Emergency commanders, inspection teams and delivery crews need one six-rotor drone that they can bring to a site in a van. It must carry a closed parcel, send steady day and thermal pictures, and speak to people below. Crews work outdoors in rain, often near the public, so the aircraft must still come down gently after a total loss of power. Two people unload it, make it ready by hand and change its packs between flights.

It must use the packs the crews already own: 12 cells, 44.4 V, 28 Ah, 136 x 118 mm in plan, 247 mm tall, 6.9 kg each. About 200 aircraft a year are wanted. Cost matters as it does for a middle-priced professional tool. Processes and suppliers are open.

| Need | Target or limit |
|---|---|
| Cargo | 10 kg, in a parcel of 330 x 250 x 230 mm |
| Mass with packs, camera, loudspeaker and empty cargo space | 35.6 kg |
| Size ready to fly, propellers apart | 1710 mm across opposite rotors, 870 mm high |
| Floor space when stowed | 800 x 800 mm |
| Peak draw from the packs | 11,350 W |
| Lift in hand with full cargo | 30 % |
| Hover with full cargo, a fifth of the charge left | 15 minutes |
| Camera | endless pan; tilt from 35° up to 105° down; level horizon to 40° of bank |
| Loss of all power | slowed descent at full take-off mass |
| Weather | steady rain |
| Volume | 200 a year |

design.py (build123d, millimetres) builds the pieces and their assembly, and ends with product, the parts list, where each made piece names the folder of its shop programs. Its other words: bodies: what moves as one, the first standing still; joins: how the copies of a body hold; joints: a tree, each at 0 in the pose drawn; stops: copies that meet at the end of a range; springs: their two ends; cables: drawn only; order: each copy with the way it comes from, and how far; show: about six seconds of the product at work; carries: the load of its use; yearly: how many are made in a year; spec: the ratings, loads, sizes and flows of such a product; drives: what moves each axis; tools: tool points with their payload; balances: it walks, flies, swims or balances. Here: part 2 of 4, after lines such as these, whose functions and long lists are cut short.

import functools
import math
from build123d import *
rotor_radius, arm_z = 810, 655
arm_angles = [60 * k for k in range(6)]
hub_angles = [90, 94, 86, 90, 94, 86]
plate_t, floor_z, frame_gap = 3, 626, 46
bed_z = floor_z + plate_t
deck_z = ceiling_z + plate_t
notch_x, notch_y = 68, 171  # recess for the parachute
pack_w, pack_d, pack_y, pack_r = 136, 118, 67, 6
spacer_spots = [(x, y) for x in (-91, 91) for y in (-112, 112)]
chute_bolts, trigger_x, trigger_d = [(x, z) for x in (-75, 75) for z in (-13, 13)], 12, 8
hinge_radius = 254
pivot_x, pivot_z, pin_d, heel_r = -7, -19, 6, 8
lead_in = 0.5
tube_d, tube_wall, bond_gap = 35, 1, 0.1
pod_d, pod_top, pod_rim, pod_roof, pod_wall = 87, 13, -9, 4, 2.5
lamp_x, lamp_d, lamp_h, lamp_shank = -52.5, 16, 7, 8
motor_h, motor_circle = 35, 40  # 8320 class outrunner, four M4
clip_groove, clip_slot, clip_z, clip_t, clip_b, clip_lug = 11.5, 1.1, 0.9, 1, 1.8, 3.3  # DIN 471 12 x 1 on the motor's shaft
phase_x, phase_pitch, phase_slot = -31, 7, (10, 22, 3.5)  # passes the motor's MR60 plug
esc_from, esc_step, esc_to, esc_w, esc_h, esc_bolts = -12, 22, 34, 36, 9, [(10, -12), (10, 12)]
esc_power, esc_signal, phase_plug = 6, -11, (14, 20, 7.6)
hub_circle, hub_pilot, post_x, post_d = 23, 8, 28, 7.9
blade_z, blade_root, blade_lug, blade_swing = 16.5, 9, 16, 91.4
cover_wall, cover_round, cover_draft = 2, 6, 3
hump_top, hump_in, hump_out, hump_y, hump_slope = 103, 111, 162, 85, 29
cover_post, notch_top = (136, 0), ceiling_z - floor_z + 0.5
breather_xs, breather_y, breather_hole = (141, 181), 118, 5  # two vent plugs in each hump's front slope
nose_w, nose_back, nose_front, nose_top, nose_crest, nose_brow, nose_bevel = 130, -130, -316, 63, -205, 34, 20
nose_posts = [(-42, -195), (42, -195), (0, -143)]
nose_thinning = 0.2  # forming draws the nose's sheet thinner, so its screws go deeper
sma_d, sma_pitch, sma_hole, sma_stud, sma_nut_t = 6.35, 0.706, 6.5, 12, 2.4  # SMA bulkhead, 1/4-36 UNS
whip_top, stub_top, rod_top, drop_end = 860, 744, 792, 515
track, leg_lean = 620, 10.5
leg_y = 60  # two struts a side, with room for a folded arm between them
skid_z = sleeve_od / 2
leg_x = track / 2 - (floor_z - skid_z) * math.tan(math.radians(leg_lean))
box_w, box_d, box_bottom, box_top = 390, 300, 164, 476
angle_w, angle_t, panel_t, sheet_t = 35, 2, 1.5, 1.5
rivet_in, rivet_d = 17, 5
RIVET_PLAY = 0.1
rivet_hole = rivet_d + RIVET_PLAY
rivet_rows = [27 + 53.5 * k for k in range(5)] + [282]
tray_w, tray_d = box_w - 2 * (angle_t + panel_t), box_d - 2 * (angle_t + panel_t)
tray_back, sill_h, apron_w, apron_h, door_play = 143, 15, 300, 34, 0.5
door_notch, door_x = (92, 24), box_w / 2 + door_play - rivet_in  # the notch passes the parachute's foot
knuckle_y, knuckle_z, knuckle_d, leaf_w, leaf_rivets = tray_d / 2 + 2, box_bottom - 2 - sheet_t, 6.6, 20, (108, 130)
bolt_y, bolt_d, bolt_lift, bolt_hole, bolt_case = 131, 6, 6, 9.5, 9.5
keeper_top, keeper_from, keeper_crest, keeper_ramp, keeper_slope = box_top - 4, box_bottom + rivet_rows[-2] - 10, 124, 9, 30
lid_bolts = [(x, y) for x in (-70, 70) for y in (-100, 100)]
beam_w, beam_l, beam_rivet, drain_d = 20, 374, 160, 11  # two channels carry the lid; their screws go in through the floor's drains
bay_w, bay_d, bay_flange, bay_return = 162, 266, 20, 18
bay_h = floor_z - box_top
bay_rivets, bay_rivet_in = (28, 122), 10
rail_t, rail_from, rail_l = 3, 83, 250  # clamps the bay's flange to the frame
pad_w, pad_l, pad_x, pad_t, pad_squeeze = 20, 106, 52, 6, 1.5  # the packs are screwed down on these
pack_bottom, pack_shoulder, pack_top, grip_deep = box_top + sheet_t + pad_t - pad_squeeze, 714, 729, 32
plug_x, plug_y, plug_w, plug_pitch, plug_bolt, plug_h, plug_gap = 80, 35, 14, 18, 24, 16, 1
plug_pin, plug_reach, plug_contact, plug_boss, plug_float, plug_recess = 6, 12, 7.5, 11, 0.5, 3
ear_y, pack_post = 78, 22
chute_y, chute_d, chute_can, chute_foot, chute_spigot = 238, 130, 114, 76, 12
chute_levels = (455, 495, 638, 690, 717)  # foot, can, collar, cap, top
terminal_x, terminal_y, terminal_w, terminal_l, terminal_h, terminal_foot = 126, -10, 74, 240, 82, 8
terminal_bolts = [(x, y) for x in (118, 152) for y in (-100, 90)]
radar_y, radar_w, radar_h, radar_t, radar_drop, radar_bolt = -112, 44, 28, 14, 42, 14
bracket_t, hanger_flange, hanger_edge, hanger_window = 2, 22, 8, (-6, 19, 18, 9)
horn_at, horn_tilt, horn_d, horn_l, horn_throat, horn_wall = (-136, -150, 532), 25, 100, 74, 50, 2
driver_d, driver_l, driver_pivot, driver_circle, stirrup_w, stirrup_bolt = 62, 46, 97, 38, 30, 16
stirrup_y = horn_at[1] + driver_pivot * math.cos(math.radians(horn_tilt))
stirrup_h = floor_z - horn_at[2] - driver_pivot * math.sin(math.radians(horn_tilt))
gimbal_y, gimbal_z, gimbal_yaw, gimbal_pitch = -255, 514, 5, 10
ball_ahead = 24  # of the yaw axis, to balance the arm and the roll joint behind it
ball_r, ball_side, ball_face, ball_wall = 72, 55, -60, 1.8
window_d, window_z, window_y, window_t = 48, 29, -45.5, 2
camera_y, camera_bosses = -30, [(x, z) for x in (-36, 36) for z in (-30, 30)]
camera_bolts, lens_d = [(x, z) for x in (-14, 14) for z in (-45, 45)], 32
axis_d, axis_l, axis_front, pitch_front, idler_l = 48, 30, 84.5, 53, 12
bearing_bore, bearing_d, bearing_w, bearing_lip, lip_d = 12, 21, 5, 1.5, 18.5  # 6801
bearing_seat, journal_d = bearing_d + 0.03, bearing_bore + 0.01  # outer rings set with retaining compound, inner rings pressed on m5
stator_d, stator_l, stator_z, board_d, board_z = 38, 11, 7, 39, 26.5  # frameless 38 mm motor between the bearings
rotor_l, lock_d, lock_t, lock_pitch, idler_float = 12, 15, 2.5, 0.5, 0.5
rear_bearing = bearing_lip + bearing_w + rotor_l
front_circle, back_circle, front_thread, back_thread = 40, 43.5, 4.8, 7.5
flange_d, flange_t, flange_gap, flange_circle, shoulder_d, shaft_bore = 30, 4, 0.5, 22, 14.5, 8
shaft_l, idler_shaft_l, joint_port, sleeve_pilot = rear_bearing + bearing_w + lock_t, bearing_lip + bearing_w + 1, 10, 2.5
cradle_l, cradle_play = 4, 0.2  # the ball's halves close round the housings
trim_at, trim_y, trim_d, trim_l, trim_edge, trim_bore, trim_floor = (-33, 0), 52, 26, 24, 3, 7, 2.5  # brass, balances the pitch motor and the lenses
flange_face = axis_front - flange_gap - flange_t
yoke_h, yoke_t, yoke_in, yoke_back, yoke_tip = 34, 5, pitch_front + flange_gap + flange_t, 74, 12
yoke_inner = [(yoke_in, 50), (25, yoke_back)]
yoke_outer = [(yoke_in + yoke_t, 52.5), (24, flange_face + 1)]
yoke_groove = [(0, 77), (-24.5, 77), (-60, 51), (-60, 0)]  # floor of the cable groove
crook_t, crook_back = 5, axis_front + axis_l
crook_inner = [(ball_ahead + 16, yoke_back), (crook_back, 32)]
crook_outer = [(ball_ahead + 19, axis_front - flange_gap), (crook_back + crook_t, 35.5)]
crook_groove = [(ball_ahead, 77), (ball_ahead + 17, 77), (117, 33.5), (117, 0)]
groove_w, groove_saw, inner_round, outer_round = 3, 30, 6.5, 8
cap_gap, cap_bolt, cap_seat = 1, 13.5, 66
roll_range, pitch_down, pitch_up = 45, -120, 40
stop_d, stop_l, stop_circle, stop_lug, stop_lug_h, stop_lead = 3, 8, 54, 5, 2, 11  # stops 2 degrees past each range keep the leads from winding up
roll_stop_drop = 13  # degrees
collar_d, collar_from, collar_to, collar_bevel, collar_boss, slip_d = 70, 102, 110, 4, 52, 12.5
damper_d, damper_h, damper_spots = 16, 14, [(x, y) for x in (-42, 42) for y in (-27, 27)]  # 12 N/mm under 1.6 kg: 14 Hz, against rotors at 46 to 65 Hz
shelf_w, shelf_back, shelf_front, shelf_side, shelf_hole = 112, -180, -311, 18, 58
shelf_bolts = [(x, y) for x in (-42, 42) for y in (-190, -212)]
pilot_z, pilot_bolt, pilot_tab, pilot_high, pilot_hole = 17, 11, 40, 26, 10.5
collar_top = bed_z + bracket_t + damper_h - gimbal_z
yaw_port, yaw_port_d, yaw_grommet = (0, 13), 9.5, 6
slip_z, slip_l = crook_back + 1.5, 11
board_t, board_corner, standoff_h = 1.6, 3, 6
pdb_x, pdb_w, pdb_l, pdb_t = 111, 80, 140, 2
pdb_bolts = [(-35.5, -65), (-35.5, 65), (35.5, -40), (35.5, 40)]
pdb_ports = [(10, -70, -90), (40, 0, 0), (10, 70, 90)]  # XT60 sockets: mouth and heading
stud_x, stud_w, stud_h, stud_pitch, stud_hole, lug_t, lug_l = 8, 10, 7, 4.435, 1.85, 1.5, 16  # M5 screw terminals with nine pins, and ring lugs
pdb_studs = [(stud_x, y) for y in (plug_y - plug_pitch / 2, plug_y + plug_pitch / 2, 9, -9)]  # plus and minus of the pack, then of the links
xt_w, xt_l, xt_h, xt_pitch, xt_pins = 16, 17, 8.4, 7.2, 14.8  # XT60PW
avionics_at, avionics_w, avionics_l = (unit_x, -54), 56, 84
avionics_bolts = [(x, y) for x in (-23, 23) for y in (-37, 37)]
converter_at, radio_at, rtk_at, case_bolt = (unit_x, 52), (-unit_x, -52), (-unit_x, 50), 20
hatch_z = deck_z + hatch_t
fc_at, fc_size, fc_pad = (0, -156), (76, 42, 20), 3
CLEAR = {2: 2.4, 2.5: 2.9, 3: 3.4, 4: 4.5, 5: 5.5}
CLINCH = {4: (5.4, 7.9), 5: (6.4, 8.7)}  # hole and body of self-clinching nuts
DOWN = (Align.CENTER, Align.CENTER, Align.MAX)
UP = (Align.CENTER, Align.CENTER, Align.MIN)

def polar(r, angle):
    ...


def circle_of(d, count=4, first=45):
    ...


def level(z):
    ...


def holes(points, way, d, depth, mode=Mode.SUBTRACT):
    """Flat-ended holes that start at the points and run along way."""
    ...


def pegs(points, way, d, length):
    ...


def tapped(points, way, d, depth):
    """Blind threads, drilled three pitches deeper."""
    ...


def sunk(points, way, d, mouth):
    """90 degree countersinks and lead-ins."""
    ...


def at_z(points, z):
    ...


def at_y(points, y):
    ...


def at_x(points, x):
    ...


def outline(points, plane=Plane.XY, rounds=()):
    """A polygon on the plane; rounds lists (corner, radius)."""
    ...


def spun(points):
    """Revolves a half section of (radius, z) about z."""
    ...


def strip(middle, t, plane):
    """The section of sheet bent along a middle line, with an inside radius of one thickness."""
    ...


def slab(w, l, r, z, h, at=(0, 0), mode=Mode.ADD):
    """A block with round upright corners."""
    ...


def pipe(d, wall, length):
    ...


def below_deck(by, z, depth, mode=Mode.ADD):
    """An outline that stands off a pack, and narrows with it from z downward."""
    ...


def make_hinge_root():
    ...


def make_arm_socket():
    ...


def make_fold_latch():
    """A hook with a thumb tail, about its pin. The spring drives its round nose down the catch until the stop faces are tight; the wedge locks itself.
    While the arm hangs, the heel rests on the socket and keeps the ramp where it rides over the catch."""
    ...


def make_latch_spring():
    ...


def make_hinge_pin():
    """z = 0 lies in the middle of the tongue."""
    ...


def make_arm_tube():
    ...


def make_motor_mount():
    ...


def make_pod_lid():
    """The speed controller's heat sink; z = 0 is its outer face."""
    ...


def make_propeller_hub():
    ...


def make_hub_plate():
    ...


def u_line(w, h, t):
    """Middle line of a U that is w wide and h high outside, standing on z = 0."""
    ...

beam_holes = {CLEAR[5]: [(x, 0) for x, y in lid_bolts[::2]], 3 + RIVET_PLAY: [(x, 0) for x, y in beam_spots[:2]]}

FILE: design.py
def make_lid_beam():
    """A stock channel; its web lies on z = 0."""
    with BuildPart() as beam:
        Box(beam_l, beam_w, beam_w, align=UP)
        with Locations((0, 0, sheet_t)):
            Box(beam_l, beam_w - 2 * sheet_t, beam_w, align=UP, mode=Mode.SUBTRACT)
        for d, spots in beam_holes.items():
            holes(at_z(spots, 0), (0, 0, 1), d, sheet_t)
    return beam.part


keeper_y, keeper_z = tray_d / 2 - sheet_t / 2, keeper_top - sheet_t / 2
keeper_tip = polar(keeper_ramp, 180 + keeper_slope)
keeper_line = [(keeper_y, keeper_from), (keeper_y, keeper_z), (keeper_crest, keeper_z), (keeper_crest + keeper_tip[0], keeper_z + keeper_tip[1])]


def make_door_keeper():
    """Its ramp lifts the bolt as the door shuts."""
    with BuildPart() as keeper:
        extrude(strip(keeper_line, sheet_t, Plane.YZ), leaf_w / 2, both=True)
        holes([(0, tray_d / 2, box_bottom + z) for z in rivet_rows[-2:]], (0, -1, 0), rivet_hole, sheet_t)
        holes([(0, bolt_y, keeper_top)], (0, 0, -1), bolt_d + 2 * door_play, sheet_t)
    return keeper.part


bay_line = [(-bay_w / 2 - bay_flange, bay_h - sheet_t / 2), *u_line(bay_w, bay_h, sheet_t), (bay_w / 2 + bay_flange, bay_h - sheet_t / 2)]
bay_line[1], bay_line[4] = (bay_line[1][0], bay_line[0][1]), (bay_line[4][0], bay_line[0][1])
bay_end_w, bay_end_from = bay_w - 2 * sheet_t, 2 * sheet_t + 0.5


def make_battery_bay():
    with BuildPart() as bay:
        extrude(strip(bay_line, sheet_t, Plane.XZ), bay_d / 2, both=True)
        holes(at_z(spacer_spots, bay_h), (0, 0, -1), CLEAR[4], sheet_t)
        holes(at_z(lid_bolts, 0), (0, 0, 1), CLINCH[5][0], sheet_t)
        holes([(-bay_w / 2, s * (bay_d / 2 - bay_rivet_in), z) for s in (-1, 1) for z in bay_rivets], (1, 0, 0), 3 + RIVET_PLAY, bay_w)
    return bay.part


def make_bay_end():
    """Its outer face lies on z = 0, and y is the height in the bay."""
    with BuildPart() as end:
        extrude(strip(u_line(bay_end_w, bay_return, sheet_t), sheet_t, Plane.XZ.offset(-bay_end_from)), bay_h - bay_end_from - 0.5, dir=(0, 1, 0))
        holes([(-bay_end_w / 2, y, bay_rivet_in) for y in bay_rivets], (1, 0, 0), 3 + RIVET_PLAY, bay_end_w)
    return end.part


def make_bay_rail():
    width = bay_w / 2 + bay_flange - rail_from
    with BuildPart() as rail:
        slab(width, rail_l, 2, 0, rail_t, (rail_from + width / 2, 0))
        holes(at_z(spacer_spots[2:], 0), (0, 0, 1), CLEAR[4], rail_t)
    return rail.part


def make_battery_pad():
    with BuildPart() as pad:
        slab(pad_w, pad_l, 3, 0, pad_t)
    return pad.part


# ================================================================ horn and radar
def make_horn():
    """A re-entrant horn; z = 0 is the mouth and the driver lies at +z."""
    lip, throat = horn_d / 2, horn_throat / 2
    flare = [(lip - horn_wall - 1, 0), (lip - 12, 17), (throat + 5, 44), (throat, horn_l - 3)]
    with BuildPart() as horn:
        with BuildSketch(Plane.XZ):
            with BuildLine():
                Spline(*flare)
                Polyline(flare[-1], (6, horn_l - 3), (6, horn_l), (throat + horn_wall, horn_l))
                Spline((throat + horn_wall, horn_l), *[(r + horn_wall, z + 1) for r, z in flare[-2:0:-1]], (lip, 3))
                Polyline((lip, 3), (lip, 0), flare[0])
            make_face()
            with BuildLine():
                Polyline((9, 22), (14, 60), (12.5, 60), (7.5, 22))
                RadiusArc((7.5, 22), (0, 14.5), 7.5)
                Line((0, 14.5), (0, 13))
                RadiusArc((0, 13), (9, 22), -9)
            make_face()
        revolve(axis=Axis.Z)
        with Locations((0, 0, 56)):
            with PolarLocations(13.5, 3, 90):
                Box(2.6, 2, horn_l - 58, align=UP)
        holes(at_z(circle_of(driver_circle, 3, 30), horn_l), (0, 0, -1), CLEAR[3], 3)
    return horn.part


stirrup_line = u_line(driver_d + 2 * bracket_t, stirrup_h + stirrup_w / 2, bracket_t)


def make_horn_stirrup():
    with BuildPart() as stirrup:
        extrude(strip(stirrup_line, bracket_t, Plane.XZ), stirrup_w / 2, both=True)
        with BuildSketch(Plane.YZ):
            Rectangle(stirrup_w, stirrup_h, align=(Align.CENTER, Align.MIN))
            with Locations((0, stirrup_h)):
                Circle(stirrup_w / 2)
                Circle(CLEAR[4] / 2, mode=Mode.SUBTRACT)
        extrude(amount=driver_d, both=True, mode=Mode.INTERSECT)
        holes([(s * stirrup_bolt, 0, 0) for s in (-1, 1)], (0, 0, 1), CLINCH[4][0], bracket_t)
    return stirrup.part


hanger_line = [(-hanger_flange, bracket_t / 2), (-bracket_t / 2, bracket_t / 2), (-bracket_t / 2, radar_drop + radar_h / 2)]


def make_radar_hanger():
    """Drawn upside down: z runs down from the terminal, and the radar lies at +y."""
    with BuildPart() as hanger:
        extrude(strip(hanger_line, bracket_t, Plane.YZ), radar_w / 2, both=True)
        holes([(s * radar_bolt, hanger_edge - hanger_flange, 0) for s in (-1, 1)], (0, 0, 1), CLEAR[3], bracket_t)
        holes([(s * radar_bolt, 0, radar_drop) for s in (-1, 1)], (0, -1, 0), CLEAR[3], bracket_t)
        with BuildSketch(Plane.XZ):
            with Locations(hanger_window[:2]):
                SlotOverall(*hanger_window[2:])
        extrude(amount=bracket_t, mode=Mode.SUBTRACT)
    return hanger.part


# ================================================================ gimbal
shelf_front_line = [(shelf_back, bracket_t / 2), (shelf_front + bracket_t / 2, bracket_t / 2), (shelf_front + bracket_t / 2, pilot_high)]
shelf_end = shelf_front + 17
shelf_taper = [(shelf_w / 2 - 3 * bracket_t, shelf_end), (pilot_tab / 2, shelf_front + 3 * bracket_t)]


def make_gimbal_shelf():
    with BuildPart() as shelf:
        extrude(strip(u_line(shelf_w, shelf_side, bracket_t), bracket_t, Plane.XZ.offset(-shelf_back)), shelf_back - shelf_end, dir=(0, -1, 0))
        extrude(strip(shelf_front_line, bracket_t, Plane.YZ), pilot_tab / 2, both=True)
        extrude(outline([(-x, y) for x, y in shelf_taper] + shelf_taper[::-1]), bracket_t, dir=(0, 0, 1))
        holes([(0, gimbal_y, 0)], (0, 0, 1), shelf_hole, bracket_t)
        holes([(x, gimbal_y + y, 0) for x, y in damper_spots], (0, 0, 1), CLEAR[3], bracket_t)
        holes(at_z(shelf_bolts, 0), (0, 0, 1), CLINCH[4][0], bracket_t)
        holes([(0, shelf_front, pilot_z)], (0, 1, 0), pilot_hole, bracket_t)
        holes([(s * pilot_bolt, shelf_front, pilot_z) for s in (-1, 1)], (0, 1, 0), CLEAR[2], bracket_t)
    return shelf.part


def make_damper_plate():
    with BuildPart() as plate:
        with BuildSketch() as plan:
            Circle(collar_boss / 2 + 1)
            for x, y in damper_spots[2:]:
                SlotCenterToCenter(2 * math.hypot(x, y), 16, rotation=math.degrees(math.atan2(y, x)))
        extrude(amount=bracket_t)
        holes(at_z(damper_spots, 0), (0, 0, 1), CLEAR[3], bracket_t)
        holes(at_z(circle_of(back_circle), 0), (0, 0, 1), CLEAR[2.5], bracket_t)
        holes([(0, 0, 0)], (0, 0, 1), 14, bracket_t)
        holes([(*yaw_port, 0)], (0, 0, 1), yaw_grommet, bracket_t)
    return plate.part


def make_gimbal_collar():
    seat, bore = (axis_d + bond_gap) / 2, (slip_d + bond_gap) / 2
    with BuildPart() as collar:
        spun([(seat + lead_in, collar_from), (collar_d / 2 - collar_bevel, collar_from), (collar_d / 2, collar_from + collar_bevel), (collar_d / 2, collar_to),
              (collar_boss / 2, collar_to), (collar_boss / 2, collar_top), (bore, collar_top), (bore, crook_back), (seat, crook_back), (seat, collar_from + lead_in)])
        holes(at_z(circle_of(back_circle), crook_back), (0, 0, 1), CLEAR[2.5], collar_top - crook_back)
        holes([(*yaw_port, crook_back)], (0, 0, 1), yaw_port_d, collar_top - crook_back)
    return collar.part


housing_bore = [(board_d / 2 + 0.3, axis_l), (board_d / 2, axis_l - 0.3), (board_d / 2, rear_bearing), (stator_d / 2 + 0.02, rear_bearing), (stator_d / 2 + 0.02, stator_z),
                (bearing_seat / 2 + 0.3, stator_z), (bearing_seat / 2, stator_z - 0.3), (bearing_seat / 2, bearing_lip), (lip_d / 2, bearing_lip), (lip_d / 2, 0)]
# The idler's bearing slides in its seat, so the ball's width finds the yoke's.
idler_bore = [(bearing_seat / 2 + lead_in, idler_l), (bearing_seat / 2, idler_l - lead_in), (bearing_seat / 2, bearing_lip - idler_float),
              (lip_d / 2, bearing_lip - idler_float), (lip_d / 2, 0)]
carrier_r, carrier_h = board_d / 2 - 0.02, board_z - rear_bearing
carrier_bore = [(carrier_r - 1.2, carrier_h), (carrier_r - 1.2, bearing_w), (bearing_seat / 2 + 0.3, bearing_w), (bearing_seat / 2, bearing_w - 0.3), (bearing_seat / 2, 0)]
winding_ends, winding_hole = [polar(14.5, a) for a in (240, 270, 300)], 2.5


def make_bearing_carrier():
    """Holds the rear bearing, whose outer ring is bonded in under a preload of 20 N, and the driver board. The winding's sleeved ends are potted in its holes."""
    with BuildPart() as carrier:
        spun([*carrier_bore, (carrier_r - 0.3, 0), (carrier_r, 0.3), (carrier_r, carrier_h)])
        holes(at_z(winding_ends, 0), (0, 0, 1), winding_hole, bearing_w)
    return carrier.part


def housing(bore):
    length = bore[0][1]
    with BuildPart() as case:
        spun([*bore, (axis_d / 2 - lead_in, 0), (axis_d / 2, lead_in), (axis_d / 2, length - 0.3), (axis_d / 2 - 0.3, length)])
        tapped(at_z(circle_of(front_circle), 0), (0, 0, 1), 2.5, front_thread)
    return case.part


def make_axis_housing():
    """Shared by yaw, roll and pitch; z = 0 is the output end."""
    with BuildPart() as case:
        add(housing(housing_bore))
        tapped(at_z(circle_of(back_circle), axis_l), (0, 0, -1), 2.5, back_thread)
    return case.part


def make_idler_housing():
    return housing(idler_bore)


def shaft_profile(length, threaded):
    r, face = journal_d / 2, -flange_gap - flange_t
    end, run_out = (bearing_bore / 2, length - lock_t - 2 * lock_pitch) if threaded else (r, length - 1)
    return [(end - 0.3, length), (end, length - 0.3), *([(end, run_out), (r, run_out - 0.1)] if threaded else []), (r, bearing_lip), (shoulder_d / 2, bearing_lip),
            (shoulder_d / 2, -flange_gap), (flange_d / 2, -flange_gap), (flange_d / 2, face + lead_in), (flange_d / 2 - lead_in, face)]


def hollow_shaft(length, threaded):
    face = -flange_gap - flange_t
    with BuildPart() as shaft:
        spun([(shaft_bore / 2, length), *shaft_profile(length, threaded), (shaft_bore / 2, face)])
        holes([(0, 0, face)], (0, 0, 1), joint_port + 0.04, sleeve_pilot + 0.3)
        holes(at_z(circle_of(flange_circle), -flange_gap), (0, 0, -1), 3, flange_t)
    return shaft.part


def make_axis_shaft():
    """A lock ring on its M12 x 0.5 end clamps both inner rings and the rotor against the shoulder."""
    return hollow_shaft(shaft_l, True)


def make_idler_shaft():
    return hollow_shaft(idler_shaft_l, False)


def groove(floor, plane):
    """The cable groove that a disc cutter leaves, running on the left of its floor."""
    points = [Vector(*p) for p in floor]
    out = [(b - a).normalized().rotate(Axis.Z, 90) * groove_saw / 2 for a, b in zip(points, points[1:])]
    with BuildSketch(plane) as cut:
        with BuildLine():
            Polyline(*points, points[-1] + out[-1] * 2, points[2] + (out[1] + out[2]) * 2, points[1] + (out[0] + out[1]) * 2, points[0] + out[0] * 2, close=True)
        make_face()
        with Locations(points[0] + out[0], points[-1] + out[-1]):
            Circle(groove_saw / 2)
    extrude(cut.sketch, groove_w / 2, both=True, mode=Mode.SUBTRACT)


yaw_bolts = [(x, y + ball_ahead) for x, y in circle_of(flange_circle)]


def make_yaw_arm():
    """From the neck down behind the ball to the roll joint."""
    r, top = axis_d / 2, crook_outer[0][1]
    side = [(ball_ahead - r, yoke_back), *crook_inner, (crook_back, -r), (crook_back + crook_t, -r), *crook_outer[::-1], (ball_ahead - r, top)]
    with BuildPart() as arm:
        extrude(outline(side, Plane.YZ, [(p, inner_round) for p in crook_inner] + [(p, outer_round) for p in crook_outer]), r, both=True)
        for plane in (Plane((0, ball_ahead, 0)), Plane.XZ):
            with BuildSketch(plane):
                Circle(r)
                Rectangle(axis_d, 2 * crook_back, align=(Align.CENTER, Align.MIN))
            extrude(amount=2 * crook_back, both=True, mode=Mode.INTERSECT)
        holes([(0, ball_ahead, top)], (0, 0, -1), flange_d + bond_gap, top - flange_face)
        holes(at_z(yaw_bolts, top), (0, 0, -1), CLEAR[3], top - yoke_back)
        holes(at_y(circle_of(back_circle), crook_back), (0, 1, 0), CLEAR[2.5], crook_t)
        holes([(0, crook_back, 0)], (0, 1, 0), joint_port, crook_t)
        groove(crook_groove, Plane.YZ)
    return arm.part


cap_bolts = [(0, -cap_bolt), (0, cap_bolt)]
roll_stops, pitch_stop = [polar(front_circle / 2, a) for a in (-roll_stop_drop, 180 + roll_stop_drop)], (stop_circle / 2, 0)


def make_pitch_yoke():
    r = yoke_h / 2
    half = [*yoke_inner[::-1], (yoke_in, -r), (yoke_in + yoke_t, -r), *yoke_outer]
    plan = half + [(-x, y) for x, y in half[::-1]]
    rounds = [((s * x, y), radius) for s in (-1, 1) for points, radius in ((yoke_inner, inner_round), (yoke_outer, outer_round)) for x, y in points]
    with BuildPart() as yoke:
        extrude(outline(plan, rounds=rounds), r, both=True)
        with BuildSketch(Plane.YZ):
            with Locations((-r, 0)):
                RectangleRounded(2 * yoke_back, yoke_h, yoke_tip, align=(Align.MIN, Align.CENTER))
        extrude(amount=ball_r, both=True, mode=Mode.INTERSECT)
        holes([(0, flange_face, 0)], (0, 1, 0), flange_d + bond_gap, 2)
        holes(at_y(circle_of(flange_circle), yoke_back), (0, 1, 0), CLEAR[3], 8)
        for d, spots in ((CLEAR[3], circle_of(flange_circle)), (2.5, cap_bolts), (joint_port - 0.02, [(0, 0)])):
            holes(at_x(spots, -ball_r), (1, 0, 0), d, 2 * ball_r)
        holes(at_y(roll_stops, yoke_back), (0, 1, 0), stop_d, 8)
        holes(at_x([pitch_stop], yoke_in), (1, 0, 0), stop_d, yoke_t)
        groove(yoke_groove[::-1], Plane.XY)
    return yoke.part


def ball_body(inset):
    with BuildPart() as ball:
        Sphere(ball_r - inset, rotation=(0, 90, 0))
        side = ball_side if not inset else pitch_front
        with Locations((0, ball_face + inset, 0)):
            Box(2 * side, 3 * ball_r, 3 * ball_r, align=(Align.CENTER, Align.MIN, Align.CENTER), mode=Mode.INTERSECT)
    return ball.part


def ball_shell(keep):
    lugs = [polar(stop_circle / 2, a) for a in (pitch_down - stop_lead, pitch_up + stop_lead)]
    with BuildPart() as shell:
        add(ball_body(0))
        add(ball_body(ball_wall), mode=Mode.SUBTRACT)
        pegs(at_x(lugs, ball_side), (1, 0, 0), stop_lug, stop_lug_h)
        for s in (-1, 1):
            pegs([(s * pitch_front, 0, 0)], (-s, 0, 0), axis_d + cradle_play + 2 * ball_wall, cradle_l)
            holes([(s * pitch_front, 0, 0)], (-s, 0, 0), axis_d + cradle_play, cradle_l)
        holes([(-ball_r, 0, 0)], (1, 0, 0), flange_d + 2, 2 * ball_r)
        holes(at_x(circle_of(front_circle), -ball_r), (1, 0, 0), CLEAR[2.5], 2 * ball_r)
        split(bisect_by=Plane.XZ.offset(0.1 if keep == Keep.TOP else -0.1), keep=keep)
    return shell.part


def make_ball_rear():
    with BuildPart() as boss:
        pegs(at_y([trim_at], trim_y), (0, 1, 0), 8, 20)
        add(ball_body(ball_wall / 2), mode=Mode.INTERSECT)
    with BuildPart() as rear:
        add(ball_shell(Keep.BOTTOM))
        add(boss.part)
        holes(at_y([trim_at], trim_y), (0, 1, 0), 2.3, 9)
    return rear.part


def make_trim_weight():
    """z = 0 bears on the boss of the rear shell."""
    with BuildPart() as weight:
        spun([(CLEAR[3] / 2, 0), (trim_d / 2 - trim_edge, 0), (trim_d / 2, trim_edge), (trim_d / 2, trim_l), (CLEAR[3] / 2, trim_l)])
        holes([(0, 0, trim_l)], (0, 0, -1), trim_bore, trim_l - trim_floor)
    return weight.part


def make_ball_front():
    eyes = [(0, -window_z), (0, window_z)]
    with BuildPart() as inside:
        pegs(at_y(eyes, window_y + ball_wall), (0, -1, 0), window_d + 2 * ball_wall, 30)
        pegs(at_y(camera_bosses, camera_y), (0, -1, 0), 7, 30)
        add(ball_body(ball_wall / 2), mode=Mode.INTERSECT)
    with BuildPart() as front:
        add(ball_shell(Keep.TOP))
        add(inside.part)
        holes(at_y(eyes, window_y), (0, -1, 0), window_d, 30)
        holes(at_y(eyes, window_y), (0, 1, 0), window_d - 8, ball_wall)
        holes(at_y(camera_bosses, camera_y), (0, -1, 0), 2.3, 10)
    return front.part


def make_side_cap():
    """Carries the ball's round on over the yoke; +y is the way the yoke leaves."""
    with BuildPart() as cap:
        with BuildSketch():
            Circle(ball_r)
            Circle(ball_r - ball_wall, mode=Mode.SUBTRACT)
            with Locations((ball_side + cap_gap, 0)):
                Rectangle(ball_r, ball_r, align=Align.MIN, mode=Mode.INTERSECT)
        revolve(axis=Axis.X)
        pegs(at_x(cap_bolts, yoke_in + yoke_t), (1, 0, 0), 7.4, 7.2)
        with Locations((yoke_in + yoke_t + 0.3, yoke_h / 2, 0)):
            Box(2 * yoke_t, ball_r, yoke_h + 0.6, align=(Align.MAX, Align.MIN, Align.CENTER), mode=Mode.SUBTRACT)
        holes(at_x(cap_bolts, yoke_in), (1, 0, 0), CLEAR[2.5], 20)
        holes(at_x(cap_bolts, cap_seat), (1, 0, 0), 5.2, 10)
    return cap.part


def make_camera_plate():
    with BuildPart() as plate:
        with BuildSketch():
            RectangleRounded(82, 70, 5)
            RectangleRounded(40, 104, 5)
        extrude(amount=bracket_t)
        holes([(0, s * window_z, 0) for s in (-1, 1)], (0, 0, 1), lens_d + 1, bracket_t)
        holes(at_z(camera_bosses, 0), (0, 0, 1), CLEAR[3], bracket_t)
        holes(at_z(camera_bolts, 0), (0, 0, 1), CLEAR[2], bracket_t)
    return plate.part


# ================================================================ circuit boards
def bare_board(w, l, t, bolts):
    with BuildPart() as board:
        slab(w, l, board_corner, 0, t)
        holes(at_z(bolts, 0), (0, 0, 1), 3.2, t)
    return board.part


def make_distribution_board():
    with BuildPart() as board:
        add(bare_board(pdb_w, pdb_l, pdb_t, pdb_bolts))
        for x, y, heading in pdb_ports:
            holes([Vector(x, y) + Vector(-xt_pins, s * xt_pitch / 2).rotate(Axis.Z, heading) for s in (-1, 1)], (0, 0, 1), 2.7, pdb_t)
        holes([(x + i * stud_pitch, y + k * stud_pitch, 0) for x, y in pdb_studs for i in (-1, 0, 1) for k in (-1, 0, 1)], (0, 0, 1), stud_hole, pdb_t)
    return board.part


def make_avionics_board():
    return bare_board(avionics_w, avionics_l, board_t, avionics_bolts)


# ================================================================ bought units, drawn to their catalogue sizes
SLOTS, POLES, STACK, STACK_Z = 36, 42, 20, 16.5
GRIP, LUG_Z = (96, 70, 10), 3


def make_motor_base():
    with BuildPart() as base:
        spun([(12, 0), (39, 0), (39, 3), (25, 3), (25, 6.5), (15, 6.5), (15, 26), (12, 26), (12, 20), (10.5, 20), (10.5, 8), (12, 8)])
        holes(at_z(circle_of(motor_circle), 0), (0, 0, 1), 4, 6.5)
        holes(at_z(circle_of(64, 6, -120)[:5], 0), (0, 0, 1), 10, 3)
        slab(*phase_slot, 0, 3, (phase_x, 0), Mode.SUBTRACT)
    return base.part


def toothed(hub_d, tip_d, count, width, z, h):
    with BuildPart() as core:
        with BuildSketch(level(z)):
            with PolarLocations(0, count // 2, 0, 180):
                Rectangle(2 * math.sqrt((tip_d / 2) ** 2 - (width / 2) ** 2), width)
            Circle(hub_d / 2)
        extrude(amount=h)
    return core.part


def make_motor_stator():
    with BuildPart() as stator:
        add(toothed(56, 79.4, SLOTS, 2.4, STACK_Z - STACK / 2, STACK))
        holes([(0, 0, 0)], (0, 0, 1), 30, motor_h)
    return stator.part


def make_motor_winding():
    with BuildPart() as winding:
        with Locations((0, 0, STACK_Z)):
            with PolarLocations(33.2, SLOTS):
                Box(9.6, 4.6, STACK + 4)
            with PolarLocations(33.2, SLOTS):
                Box(12, 2.4, STACK, mode=Mode.SUBTRACT)
        spun([(29.5, 4), (33, 4), (33, 5.5), (29.5, 5.5)])
    return winding.part


def make_motor_ring():
    with BuildPart() as ring:
        spun([(42, 1), (pod_d / 2, 1), (pod_d / 2, 32), (42, 32)])
        with Locations((0, 0, STACK_Z)):
            with PolarLocations(41.2, POLES):
                Box(2.2, 4.8, STACK)
    return ring.part


def make_motor_bell():
    """Its shoulder stands on the upper inner ring, and a circlip under the lower one takes the thrust."""
    slot = [(5.98, clip_z), (clip_groove / 2, clip_z), (clip_groove / 2, clip_z + clip_slot), (5.98, clip_z + clip_slot)]
    with BuildPart() as bell:
        spun([(0, 0), (5.98, 0), *slot, (5.98, 26), (7.5, 26), (7.5, 26.5), (14, 26.5), (19, 32), (pod_d / 2, 32), (pod_d / 2, motor_h - 1.5), (pod_d / 2 - 1.5, motor_h),
              (hub_pilot / 2 - 0.02, motor_h), (hub_pilot / 2 - 0.02, motor_h + 4), (0, motor_h + 4)])
        with BuildSketch(level(motor_h)):
            Circle(38)
            Circle(23, mode=Mode.SUBTRACT)
            with PolarLocations(30, 6):
                Rectangle(24, 8, mode=Mode.SUBTRACT)
        extrude(amount=-4, mode=Mode.SUBTRACT)
        holes(at_z(circle_of(hub_circle), motor_h), (0, 0, -1), 3, 8)
    return bell.part


def make_motor_circlip():
    r = clip_groove / 2
    with BuildPart() as clip:
        with BuildSketch():
            Circle(r + clip_b)
            with Locations((r + clip_lug / 2, 0)):
                with GridLocations(0, clip_lug + 1, 1, 2):
                    Circle(clip_lug / 2)
                    Circle(clip_lug / 4, mode=Mode.SUBTRACT)
                Rectangle(2 * clip_lug, 1.2, mode=Mode.SUBTRACT)
            Circle(r, mode=Mode.SUBTRACT)
        extrude(amount=clip_t)
    return clip.part


def make_motor_bearing():
    with BuildPart() as bearing:
        spun([(6, 0), (7.7, 0), (7.7, 6), (6, 6)])
        spun([(10.3, 0), (12, 0), (12, 6), (10.3, 6)])
        with Locations((0, 0, 3)):
            with PolarLocations(9, 10):
                Sphere(1.6)
    return bearing.part


def make_speed_controller():
    """Its XT60, signal and lamp sockets face the neck, and so does the MR60 socket in the raised end."""
    length, width, high = phase_plug
    with BuildPart() as esc:
        slab(esc_to - esc_from, esc_w, 3, 0, esc_h, ((esc_from + esc_to) / 2, 0))
        slab(esc_to - esc_step, width + 4, 3, esc_h, high + 1, ((esc_step + esc_to) / 2, 0))
        with Locations((esc_from, esc_power, esc_h / 2)):
            Box(14, xt_w - 2, xt_h - 2, mode=Mode.SUBTRACT)
        with Locations((esc_step, 0, esc_h + 0.4 + high / 2)):
            Box(12, width - 2, high - 2, mode=Mode.SUBTRACT)
        with Locations((esc_from, esc_signal + 2, esc_h / 2)):
            Box(2, 11, 4.5, mode=Mode.SUBTRACT)
        holes(at_z(esc_bolts, 0), (0, 0, 1), 3, 7)
    return esc.part


def make_phase_plug():
    length, width, high = phase_plug
    with BuildPart() as plug:
        Box(12, width - 1.96, high - 1.96)
        Box(length, width, high, align=(Align.MAX, Align.CENTER, Align.CENTER))
    return plug.part


def make_position_lamp():
    with BuildPart() as lamp:
        Cylinder(lamp_d / 2, lamp_h, align=DOWN)
        fillet(lamp.edges().group_by(Axis.Z)[0], 3)
        Cylinder(lamp_shank / 2, 8, align=UP)
    return lamp.part


def make_battery():
    """Two ears hold it down, and its plug, at +x, stands clear of the socket's top."""
    seat, ear = deck_z + plug_h + plug_gap - pack_bottom, deck_z + pack_post - pack_bottom
    with BuildPart() as pack:
        slab(pack_w, pack_d, pack_r, deck_z - pack_bottom, pack_shoulder - deck_z)
        below_deck(0, deck_z - pack_bottom, deck_z - pack_bottom)
        chamfer(pack.edges().group_by(Axis.Z)[0], 2)
        slab(*GRIP, pack_top - grip_deep - pack_bottom, grip_deep, mode=Mode.SUBTRACT)
        extrude(outline([(pack_w / 2, seat), (86, seat), (86, seat + 8), (pack_w / 2, seat + 19)], Plane.XZ.offset(pack_y - plug_y)), 20, both=True)
        for s in (-1, 1):
            slab(24, 24, 5, ear, 6, (s * (plug_x - 6), ear_y - pack_y))
            holes([(s * plug_x, ear_y - pack_y, ear)], (0, 0, 1), CLEAR[4], 6)
            with Locations((0, s * pack_d / 2, ear)):
                with GridLocations(26, 1, 4, 1):
                    Box(4, 1.6, pack_post, align=DOWN, mode=Mode.SUBTRACT)
    return pack.part


def make_battery_top():
    h = pack_top - pack_shoulder
    with BuildPart() as top:
        slab(pack_w, pack_d, pack_r, 0, h)
        chamfer(top.edges().group_by(Axis.Z)[-1], 4)
        slab(*GRIP, 0, h, mode=Mode.SUBTRACT)
        slab(104, 18, 2, h - 6, 6)
        holes([(x, -46, h) for x in (-18, -6, 6, 18)] + [(40, -46, h)], (0, 0, -1), 5, 0.8)
    return top.part


def make_battery_socket():
    """Its contacts float behind funnels, out of a finger's reach."""
    with BuildPart() as socket:
        slab(plug_w, 2 * plug_bolt + 10, 3, 0, plug_h)
        poles = [(0, s * plug_pitch / 2) for s in (-1, 1)]
        pegs(at_z(poles, -plate_t), (0, 0, 1), plug_boss, plate_t)
        holes(at_z(poles, -plate_t), (0, 0, 1), plug_contact + 2 * plug_float, plug_h + plate_t - plug_recess)
        holes(at_z(poles, plug_h), (0, 0, -1), plug_pin + 2 * plug_float, plug_recess)
        sunk(at_z(poles, plug_h), (0, 0, -1), plug_pin + 2 * plug_float, plug_boss)
        holes([(0, s * plug_bolt, 0) for s in (-1, 1)], (0, 0, 1), 3, 8)
    return socket.part


def make_socket_contact():
    with BuildPart() as contact:
        Cylinder(plug_contact / 2, plug_h + plate_t - plug_recess, align=DOWN)
        holes([(0, 0, 0)], (0, 0, -1), plug_pin, plug_reach + 1)
        sunk([(0, 0, 0)], (0, 0, -1), plug_pin, plug_pin + 2 * plug_float)
    return contact.part


def make_battery_pin():
    with BuildPart() as pin:
        Cylinder(plug_pin / 2, plug_reach + plug_recess + plug_gap, align=DOWN)
        chamfer(pin.edges().group_by(Axis.Z)[0], 1)
    return pin.part


def make_board_terminal():
    with BuildPart() as terminal:
        Box(stud_w, stud_w, stud_h, align=UP)
        holes([(0, 0, 0)], (0, 0, 1), 5, stud_h)
    return terminal.part


def make_ring_lug():
    """Its barrel points to -x."""
    with BuildPart() as lug:
        Cylinder(stud_w / 2, lug_t, align=UP)
        Box(lug_l / 2, 7, lug_t, align=(Align.MAX, Align.CENTER, Align.MIN))
        pegs([(-lug_l, 0, LUG_Z)], (1, 0, 0), 7.4, lug_l - stud_w / 2 - 1)
        holes([(-lug_l, 0, LUG_Z)], (1, 0, 0), 5, 7)
        holes([(0, 0, 0)], (0, 0, 1), 5.3, lug_t)
    return lug.part


def hinge_leaf(length, rivets, knuckles):
    """The knuckle lies along x; the leaf runs toward +y, and its outer face is at +z."""
    with BuildPart() as leaf:
        top = box_bottom - knuckle_z
        with Locations((0, top + 0.8, top)):
            Box(leaf_w, length - top - 0.8, sheet_t, align=(Align.CENTER, Align.MIN, Align.MAX))
        for x, w in knuckles:
            pegs([(x, 0, 0)], (1, 0, 0), knuckle_d, w)
            with Locations((x, 0, top)):
                Box(w, top + 1, sheet_t, align=(Align.MIN, Align.MIN, Align.MAX))
        holes([(0, y, top) for y in rivets], (0, 0, -1), rivet_hole, sheet_t)
    return leaf.part


def make_hinge_leaf():
    with BuildPart() as leaf:
        add(hinge_leaf(knuckle_y - leaf_rivets[0] + 8, [knuckle_y - y for y in leaf_rivets], [(-leaf_w / 2, 5), (leaf_w / 2 - 5, 5)]))
        pegs([(-leaf_w / 2, 0, 0)], (1, 0, 0), 3, leaf_w)
    return leaf.part


def make_hinge_strap():
    rivets = [box_bottom + z - knuckle_z for z in rivet_rows[:2]]
    with BuildPart() as strap:
        add(hinge_leaf(rivets[-1] + 8, rivets, [(5.1 - leaf_w / 2, leaf_w - 10.2)]))
        holes([(-leaf_w / 2, 0, 0)], (1, 0, 0), 3.1, leaf_w)
    return strap.part


def make_bolt_case():
    """z = 0 lies on the lid; the spring inside is not drawn"""
    r, bore = bolt_hole / 2 + 0.02, bolt_d / 2 + 0.05
    with BuildPart() as case:
        spun([(bore, -sheet_t), (r, -sheet_t), (r, 0), (6, 0), (6, bolt_case), (bore, bolt_case), (bore, bolt_lift + 2), (4.1, bolt_lift + 2), (4.1, 0), (bore, 0)])
    return case.part


def make_door_bolt():
    r, tip, knob = bolt_d / 2, -sheet_t - bolt_lift, bolt_case + 0.5
    with BuildPart() as bolt:
        spun([(0, tip), (r - 1.2, tip), (r, tip + 1.2), (r, 0), (4, 0), (4, 2), (r, 2), (r, knob), (5, knob), (7.5, knob + 2), (7.5, knob + 4), (0, knob + 4)])
    return bolt.part

def make_parachute():
    """z = 0 is the middle of its mounting plate."""
    foot, can, collar, cap, top = (z - bed_z - frame_gap / 2 for z in chute_levels)
    with BuildPart() as chute:
        spun([(0, foot), (chute_foot / 2 - 3, foot), (chute_foot / 2, foot + 3), (chute_foot / 2, can - 14), (chute_foot / 2 + 3, can - 14), (chute_foot / 2 + 3, can),
              (chute_can / 2 - 3, can), (chute_can / 2, can + 3), (chute_can / 2, collar), (chute_d / 2 - 0.5, collar), (chute_d / 2 - 0.5, cap), (chute_can / 2, cap),
              (chute_can / 2, cap + chute_spigot), (0, cap + chute_spigot)])
        pegs(at_z(circle_of(chute_can), can + 4), (0, 0, 1), 9, collar - can - 4)
        pegs(at_z(circle_of(chute_foot - 2), can - 24), (0, 0, 1), 14, 24)
        for x, y in circle_of(chute_d - 2, 8, 22.5):
            pegs([(x, y, collar + 12)], (x, y, 0), 6, 1.8)
        with Locations((0, notch_y - chute_y, 0)):
            Box(162, 4, 40, align=(Align.CENTER, Align.MIN, Align.CENTER))
            Box(50, 12, 26, align=(Align.CENTER, Align.MIN, Align.CENTER))
        holes(at_y(chute_bolts, notch_y - chute_y), (0, 1, 0), CLEAR[4], 4)
    return chute.part


def make_parachute_cap():
    with BuildPart() as cap:
        Cylinder(chute_d / 2, chute_levels[4] - chute_levels[3], align=UP)
        fillet(cap.edges().group_by(Axis.Z)[-1], 6)
        holes([(0, 0, 0)], (0, 0, 1), chute_can - 0.06, chute_spigot)
    return cap.part


terminal_feet = [(x - terminal_x, y - terminal_y) for x, y in terminal_bolts]
hanger_bolts = [(s * radar_bolt, radar_y + hanger_flange - hanger_edge - terminal_y) for s in (-1, 1)]


def make_link_terminal():
    bottom = -terminal_foot - terminal_h
    with BuildPart() as case:
        slab(terminal_w, terminal_l, 5, bottom, terminal_h)
        pegs(at_z(terminal_feet, 0), (0, 0, -1), 12, terminal_foot)
        holes(at_z(terminal_feet, 0), (0, 0, -1), 4, 10)
        holes(at_z(hanger_bolts, bottom), (0, 0, 1), 3, 8)
        with Locations((0, terminal_l / 2, bottom + 54)):
            with GridLocations(9, 1, 6, 1):
                Box(4, 8, 40, mode=Mode.SUBTRACT)
        holes([(9 * i - 22.5, terminal_l / 2, bottom + 9 * k) for i in range(6) for k in (1, 2, 3)], (0, -1, 0), 5, 4)
        pegs([(6, -terminal_l / 2, -50)], (0, -1, 0), 8, 1.5)
    return case.part


def make_radar():
    with BuildPart() as radar:
        slab(radar_w, radar_h, 4, 0, radar_t)
        chamfer(radar.edges().group_by(Axis.Z)[-1], 2)
        holes([(s * radar_bolt, 0, 0) for s in (-1, 1)], (0, 0, 1), 3, 7)
    return radar.part


def make_horn_driver():
    pivot = driver_pivot - horn_l
    with BuildPart() as driver:
        Cylinder(driver_d / 2 - 1, driver_l, align=UP)
        chamfer(driver.edges().filter_by(GeomType.CIRCLE), 2.5)
        pegs([(-driver_d / 2, 0, pivot)], (1, 0, 0), 14, driver_d)
        for s in (-1, 1):
            holes([(s * driver_d / 2, 0, pivot)], (-s, 0, 0), 4, 9)
        holes(at_z(circle_of(driver_circle, 3, 30), 0), (0, 0, 1), 3, 8)
        holes([(0, 0, 0)], (0, 0, 1), 12, 4)
    return driver.part


def antenna(side):
    """A whip on an SMA bulkhead stud; z = 0 bears on the plate."""
    with BuildPart() as whip:
        spun([(0, -sma_stud), (sma_d / 2, -sma_stud), (sma_d / 2, 0), *side, (0, side[-1][1])])
        fillet(whip.edges().group_by(Axis.Z)[-1], side[-1][0] * 0.6)
    return whip.part


def make_whip_antenna():
    return antenna([(7, 0), (7, 24), (5, 30), (4.5, whip_top - deck_z)])


def make_stub_antenna():
    return antenna([(9, 0), (9, stub_top - deck_z)])


def make_rod_antenna():
    return antenna([(5, 0), (5, 22), (3.2, 28), (2.8, rod_top - deck_z)])


def make_drop_antenna():
    return antenna([(5, 0), (5, 26), (4, 32), (3, floor_z - drop_end)])


def make_gnss_antenna():
    with BuildPart() as patch:
        slab(34, 34, 3, 0, 3)
        slab(25, 25, 2, 3, 8)
    return patch.part


def cased(w, l, h):
    with BuildPart() as case:
        slab(w, l, 4, 0, h)
        chamfer(case.edges().group_by(Axis.Z)[-1], 1)
        holes([(0, s * case_bolt, 0) for s in (-1, 1)], (0, 0, 1), 3, 7)
    return case.part


def make_converter():
    with BuildPart() as converter:
        add(cased(58, 64, 22))
        with Locations((0, 6, 22)):
            with GridLocations(7, 1, 7, 1):
                Box(3.5, 44, 14, mode=Mode.SUBTRACT)
    return converter.part


def make_radio():
    with BuildPart() as radio:
        add(cased(60, 80, 24))
        holes([(0, 0, 24)], (0, 0, -1), 38, 7)
        pegs([(0, 0, 17)], (0, 0, 1), 15, 6)
        with Locations((0, 0, 17)):
            with PolarLocations(12, 7):
                Box(12, 1.5, 5, rotation=(0, 0, 25), align=UP)
    return radio.part


def make_rtk_receiver():
    return cased(52, 64, 16)


def make_flight_controller():
    with BuildPart() as case:
        slab(*fc_size[:2], 3, 0, fc_size[2])
        chamfer(case.edges().group_by(Axis.Z)[-1], 1.5)
        with Locations((0, 0, fc_size[2])):
            with GridLocations(58, 9, 2, 4):
                Box(6, 6, 4, mode=Mode.SUBTRACT)
    return case.part


def make_damping_pad():
    with BuildPart() as pad:
        slab(fc_size[0] - 6, fc_size[1] - 6, 3, 0, fc_pad)
    return pad.part


def make_pilot_camera():
    """Looks along +z; z = 0 bears on the shelf's tab."""
    with BuildPart() as camera:
        slab(27, 16, 2, -11, 11)
        Cylinder(5, 6, align=UP)
        holes([(0, 0, 6)], (0, 0, -1), 7, 0.8)
        holes([(s * pilot_bolt, 0, 0) for s in (-1, 1)], (0, 0, -1), 2, 5)
    return camera.part


def make_power_socket():
    with BuildPart() as socket:
        Box(xt_l, xt_w, xt_h, align=(Align.MAX, Align.CENTER, Align.MIN))
        with Locations((0, 0, xt_h / 2)):
            Box(14, xt_w - 2, xt_h - 2, mode=Mode.SUBTRACT)
    return socket.part


def make_power_plug():
    with BuildPart() as plug:
        with Locations((0, 0, xt_h / 2)):
            Box(14, xt_w - 1.96, xt_h - 1.96)
            Box(12, xt_w, xt_h, align=(Align.MIN, Align.CENTER, Align.CENTER))
    return plug.part


def make_gimbal_stator():
    with BuildPart() as stator:
        spun([(17, 0), (stator_d / 2, 0), (stator_d / 2, stator_l), (17, stator_l)])
        with Locations((0, 0, stator_l / 2)):
            with PolarLocations(14.5, 12):
                Box(5.6, 4.8, stator_l - 1)
    return stator.part


def make_gimbal_rotor():
    """Its hub is the spacer between the inner rings."""
    r = shoulder_d / 2
    with BuildPart() as rotor:
        spun([(6.02, 0), (r, 0), (r, 0.6), (11, 0.6), (11, rotor_l - 0.6), (r, rotor_l - 0.6), (r, rotor_l), (6.02, rotor_l)])
    return rotor.part


def make_lock_ring():
    with BuildPart() as ring:
        add(pipe(lock_d, (lock_d - bearing_bore) / 2, lock_t))
        with Locations((0, 0, lock_t)):
            with PolarLocations(lock_d / 2, 2):
                Box(1.6, 2, 1.2, mode=Mode.SUBTRACT)
    return ring.part


def make_encoder_ring():
    return pipe(22, 3.48, 1.5)


def make_axis_driver():
    with BuildPart() as board:
        add(pipe(board_d - 0.1, 15.25, 1))
        slab(4, 4, 0.3, -0.9, 0.9, (9.7, 0))
        slab(7, 7, 0.3, 1, 1, (-11.5, 0))
        slab(5, 5, 0.3, 1, 1, (11.5, 0))
        for s in (-1, 1):
            slab(9, 4.5, 0.3, 1, 2.2, (0, s * 6.6))
        slab(7, 4, 0.3, 1, 2.2, yaw_port)
    return board.part


def make_slip_ring_case():
    return pipe(slip_d, 2.25, slip_l)


def make_slip_ring_rotor():
    with BuildPart() as rotor:
        Cylinder(shaft_bore / 2 - 0.05, 18, align=UP)
    return rotor.part


def camera(length):
    """Looks along +z; z = 0 bears on the camera plate, and +y points away from the ball's middle."""
    with BuildPart() as block:
        slab(36, 42, 3, -length, length)
        Cylinder(lens_d / 2, 15, align=UP)
        holes([(0, 0, 15)], (0, 0, -1), lens_d - 5, 2)
        holes([(x, z - window_z, 0) for x, z in camera_bolts if z > 0], (0, 0, -1), 2, 6)
    return block.part


def make_zoom_camera():
    return camera(68)


def make_thermal_camera():
    return camera(42)


def make_window():
    with BuildPart() as window:
        Cylinder(window_d / 2 - 0.3, window_t, align=UP)
    return window.part


def make_damper():
    """A thin-walled silicone ball between two threaded ends; it is drawn full"""
    with BuildPart() as damper:
        with BuildSketch(Plane.XZ):
            with BuildLine():
                ThreePointArc((4.5, 1), (damper_d / 2, damper_h / 2), (4.5, damper_h - 1))
                Polyline((4.5, damper_h - 1), (4.5, damper_h), (0, damper_h), (0, 0), (4.5, 0), (4.5, 1))
            make_face()
        revolve(axis=Axis.Z)
        holes([(0, 0, 0)], (0, 0, 1), 3, 4)
        holes([(0, 0, damper_h)], (0, 0, -1), 3, 4)
    return damper.part


def make_vent_plug():
    r = breather_hole / 2
    with BuildPart() as plug:
        spun([(0, 1.5), (r + 0.5, 1.5), (r + 1.5, 0.6), (r + 1.5, 0), (r, 0), (r, -cover_wall), (r + 0.7, -cover_wall), (r - 0.5, -cover_wall - 2), (0, -cover_wall - 2)])
    return plug.part


# ================================================================ standard parts
KEY = {2: 1.5, 2.5: 2, 3: 2.5, 4: 3, 5: 4}


def hexagon(across, z, h, mode=Mode.ADD):
    with BuildSketch(level(z)) as sketch:
        RegularPolygon(across / 2, 6, major_radius=False)
    extrude(sketch.sketch, h, mode=mode)


@functools.cache
def cap_screw(d, length):
    head = {2: 3.8, 2.5: 4.5, 3: 5.5, 4: 7, 5: 8.5}[d]
    with BuildPart() as screw:
        spun([(0, -length), (d / 2, -length), (d / 2, 0), (head / 2, 0), (head / 2, d), (0, d)])
        hexagon(KEY[d], d / 2, d, Mode.SUBTRACT)
    return screw.part


@functools.cache
def button_screw(d, length):
    head, h = 1.9 * d, 0.55 * d
    with BuildPart() as screw:
        spun([(0, -length), (d / 2, -length), (d / 2, 0), (head / 2, 0), (head / 2, 0.15 * h), (0.36 * head, 0.65 * h), (0.22 * head, h), (0, h)])
        hexagon(0.6 * d, 0.3 * h, h, Mode.SUBTRACT)
    return screw.part


def sunk_screw(d, length):
    with BuildPart() as screw:
        spun([(0, -length), (d / 2, -length), (d / 2, -0.62 * d), (1.12 * d, 0), (0, 0)])
        hexagon(2, -1.2, 2, Mode.SUBTRACT)
    return screw.part


def tapping_screw(d, length):
    with BuildPart() as screw:
        spun([(0, -length), (0.3, -length), (d / 2, 0.8 * d - length), (d / 2, 0), (2.75, 0), (2.75, 1.4), (1.8, 2.4), (0, 2.4)])
    return screw.part


def thumb_screw(d, length, head, h, collar=0):
    with BuildPart() as screw:
        Cylinder(d / 2, length, align=DOWN)
        if collar:
            Cylinder(d, collar, align=UP)
        with Locations((0, 0, collar)):
            Cylinder(head / 2, h, align=UP)
            with PolarLocations(head / 2, 16):
                Cylinder(0.6, h, align=UP, mode=Mode.SUBTRACT)
    return screw.part


def nut(d, across, h):
    with BuildPart() as body:
        hexagon(across, 0, h)
        holes([(0, 0, 0)], (0, 0, 1), d, h)
    return body.part


def collar_nut(d, across, h, collar):
    with BuildPart() as body:
        hexagon(across, 0, h)
        pegs([(0, 0, h)], (0, 0, 1), across - 0.8, collar)
        holes([(0, 0, 0)], (0, 0, 1), d, h + collar)
    return body.part


def standoff(d, h, stud=0):
    with BuildPart() as post:
        hexagon(d + 2.5, 0, h)
        holes([(0, 0, h)], (0, 0, -1), d, min(h - 0.8, 9))
        if stud:
            Cylinder(d / 2, stud, align=DOWN)
        else:
            holes([(0, 0, 0)], (0, 0, 1), d, 9)
    return post.part


def clinch_nut(d):
    hole, body = CLINCH[d]
    with BuildPart() as insert:
        spun([(d / 2, -0.9), (hole / 2, -0.9), (hole / 2, 0), (body / 2, 0), (body / 2, 2), (d / 2, 2)])
    return insert.part


def rivet(d, grip):
    head = [(0.875 * d, 0), (0.7 * d, 0.33 * d), (0.35 * d, 0.54 * d), (0, 0.6 * d)]
    with BuildPart() as body:
        spun([(d / 2, 0), *head, *[(r, -grip - z) for r, z in head[::-1]], (d / 2, -grip)])
    return body.part


def grommet(hole, t, bore):
    r, lip = hole / 2, hole / 2 + 1.5
    with BuildPart() as ring:
        spun([(bore / 2, -1.5), (lip, -1.5), (lip, 0), (r, 0), (r, t), (lip, t), (lip, t + 1.5), (bore / 2, t + 1.5)])
    return ring.part


def collar_bush(hole, length):
    r = hole / 2
    with BuildPart() as bush:
        spun([(r - 0.6, -1), (r + 1.5, -1), (r + 1.5, 0), (r - bond_gap / 2, 0), (r - bond_gap / 2, length), (r - 0.6, length)])
    return bush.part


def plug_grommet(hole, bore, length):
    r = hole / 2
    with BuildPart() as plug:
        spun([(bore / 2, -2), (r + 2, -2), (r + 2, 0), (r + 0.2, 0), (r + 0.2, length - 1), (r - 0.8, length), (bore / 2, length)])
    return plug.part


def dowel(d, length, bore=0):
    with BuildPart() as pin:
        spun([(bore / 2, 0), (d / 2 - 0.3, 0), (d / 2, 0.3), (d / 2, length - 0.3), (d / 2 - 0.3, length), (bore / 2, length)])
    return pin.part


def spring_pin(d, length):
    """ISO 8750, as it sits in its hole."""
    with BuildPart() as pin:
        r, bore, tip = d / 2 + 0.02, 0.3 * d, 0.1 * d
        spun([(bore, 0), (r - tip, 0), (r, 2 * tip), (r, length - 2 * tip), (r - tip, length), (bore, length)])
    return pin.part


def disc_spring(d, bore, t, h):
    with BuildPart() as disc:
        spun([(bore / 2, h - t), (d / 2, 0), (d / 2, t), (bore / 2, h)])
    return disc.part


# ================================================================ places
def facing(point, way):
    return Plane(origin=point, z_dir=way).location


def each(places, spots, way=(0, 0, 1)):
    """Places with z along way, at every spot of every place."""
    return [place * facing(spot, way) for place in places for spot in spots]


HERE, UNDER, FLIP = [Location()], (0, 0, -1), Rot(180, 0, 0)
SIDES = [Rot(0, 0, 0), Rot(0, 0, 180)]
HINGES = [Rot(0, 0, a) * Pos(hinge_radius, 0, arm_z) for a in arm_angles]
PIVOTS = [hinge * Pos(pivot_x, 0, pivot_z) * Rot(90, 0, 0) for hinge in HINGES]
PODS = [Rot(0, 0, a) * Pos(rotor_radius, 0, arm_z) for a in arm_angles]
MOTORS = [pod * Pos(0, 0, pod_top) for pod in PODS]
BELLS = [motor * Rot(0, 0, a) for motor, a in zip(MOTORS, hub_angles)]
HUBS = [bell * Pos(0, 0, motor_h) for bell in BELLS]
BLADES = [[hub * turn * Pos(post_x, 0, blade_z) for turn in SIDES] for hub in HUBS]
LEGS = [side * Pos(leg_x, s * leg_y, floor_z) * Rot(0, -leg_lean, 0) for side in SIDES for s in (-1, 1)]
SKIDS = [side * Pos(track / 2, 0, skid_z) for side in SIDES]
CORNERS = [Pos(sx * (box_w / 2 + door_play * (sy > 0)), sy * box_d / 2, box_bottom) * Rot(0, 0, 90 * k) for k, (sx, sy) in enumerate(((-1, -1), (1, -1), (1, 1), (-1, 1)))]
KNUCKLES = [Pos(s * door_x, knuckle_y, knuckle_z) for s in (-1, 1)]
UPRIGHT = Rot(90, 0, 0)
PACKS = [side * Pos(0, pack_y, pack_bottom) for side in SIDES]
PDBS = [side * Pos(pdb_x, 0, bed_z + standoff_h) for side in SIDES]
PORTS = [pdb * Pos(x, y, pdb_t) * Rot(0, 0, a) for pdb in PDBS for x, y, a in pdb_ports]
STUDS = [pdb * Pos(x, y, pdb_t) for pdb in PDBS for x, y in pdb_studs]
AVIONICS = Pos(*avionics_at, hatch_z + standoff_h)
TERMINAL = Pos(terminal_x, terminal_y, floor_z)
HANGER = Pos(terminal_x, radar_y, floor_z - terminal_foot - terminal_h) * FLIP
HORN = Pos(*horn_at) * Rot(horn_tilt - 90, 0, 0)
STIRRUP = Pos(horn_at[0], stirrup_y, floor_z) * FLIP
CHUTE = Pos(0, chute_y, bed_z + frame_gap / 2)
COVERS = [side * Pos(0, 0, floor_z) for side in SIDES]
COVER_SCREWS = each(COVERS, [(*cover_post, hump_top)]) + each(COVERS[:1], at_z(nose_posts, nose_top - nose_thinning))
GIMBAL = Pos(0, gimbal_y, gimbal_z)
NECK = GIMBAL * Rot(0, 0, gimbal_yaw)
YAW = NECK * Pos(0, -ball_ahead, 0)
BALL = YAW * Rot(-gimbal_pitch, 0, 0)
AXIS_SEATS = [Pos(0, 0, axis_front), Pos(0, axis_front, 0) * Rot(-90, 0, 0), Pos(pitch_front, 0, 0) * Rot(0, -90, 0), Pos(-pitch_front, 0, 0) * Rot(0, 90, 0)]
CASES = [carrier * seat for carrier, seat in zip((GIMBAL, YAW, BALL, BALL), AXIS_SEATS)]  # yaw, roll, pitch, idler
SHAFTS = [carrier * seat for carrier, seat in zip((NECK, YAW, YAW, YAW), AXIS_SEATS)]
RACES = [(k, z) for k in range(3) for z in (bearing_lip, rear_bearing)] + [(3, bearing_lip)]
TRIM = BALL * facing(*at_y([trim_at], trim_y), (0, -1, 0))
CAMERAS = BALL * Pos(0, camera_y + bracket_t, 0) * Rot(90, 0, 0)
PILOT = Pos(0, shelf_front + bracket_t, bed_z + pilot_z) * Rot(90, 0, 0)


def front_rivets(rows):
    return each(HERE, [(s * (box_w / 2 - rivet_in), -box_d / 2, box_bottom + z) for s in (-1, 1) for z in rows], (0, -1, 0))


def flank_rivets(x, columns, rows):
    return [facing((s * x, y, box_bottom + z), (s, 0, 0)) for s in (-1, 1) for y in columns for z in rows]


def door_rivets(rows):
    return each(HERE, [(s * door_x, box_d / 2, box_bottom + z) for s in (-1, 1) for z in rows], (0, 1, 0))


if __name__ == "__main__":
    hinge_root, arm_socket, fold_latch, latch_spring, hinge_pin = make_hinge_root(), make_arm_socket(), make_fold_latch(), make_latch_spring(), make_hinge_pin()
    arm_tube, motor_mount, pod_lid, hub, hub_plate = make_arm_tube(), make_motor_mount(), make_pod_lid(), make_propeller_hub(), make_hub_plate()
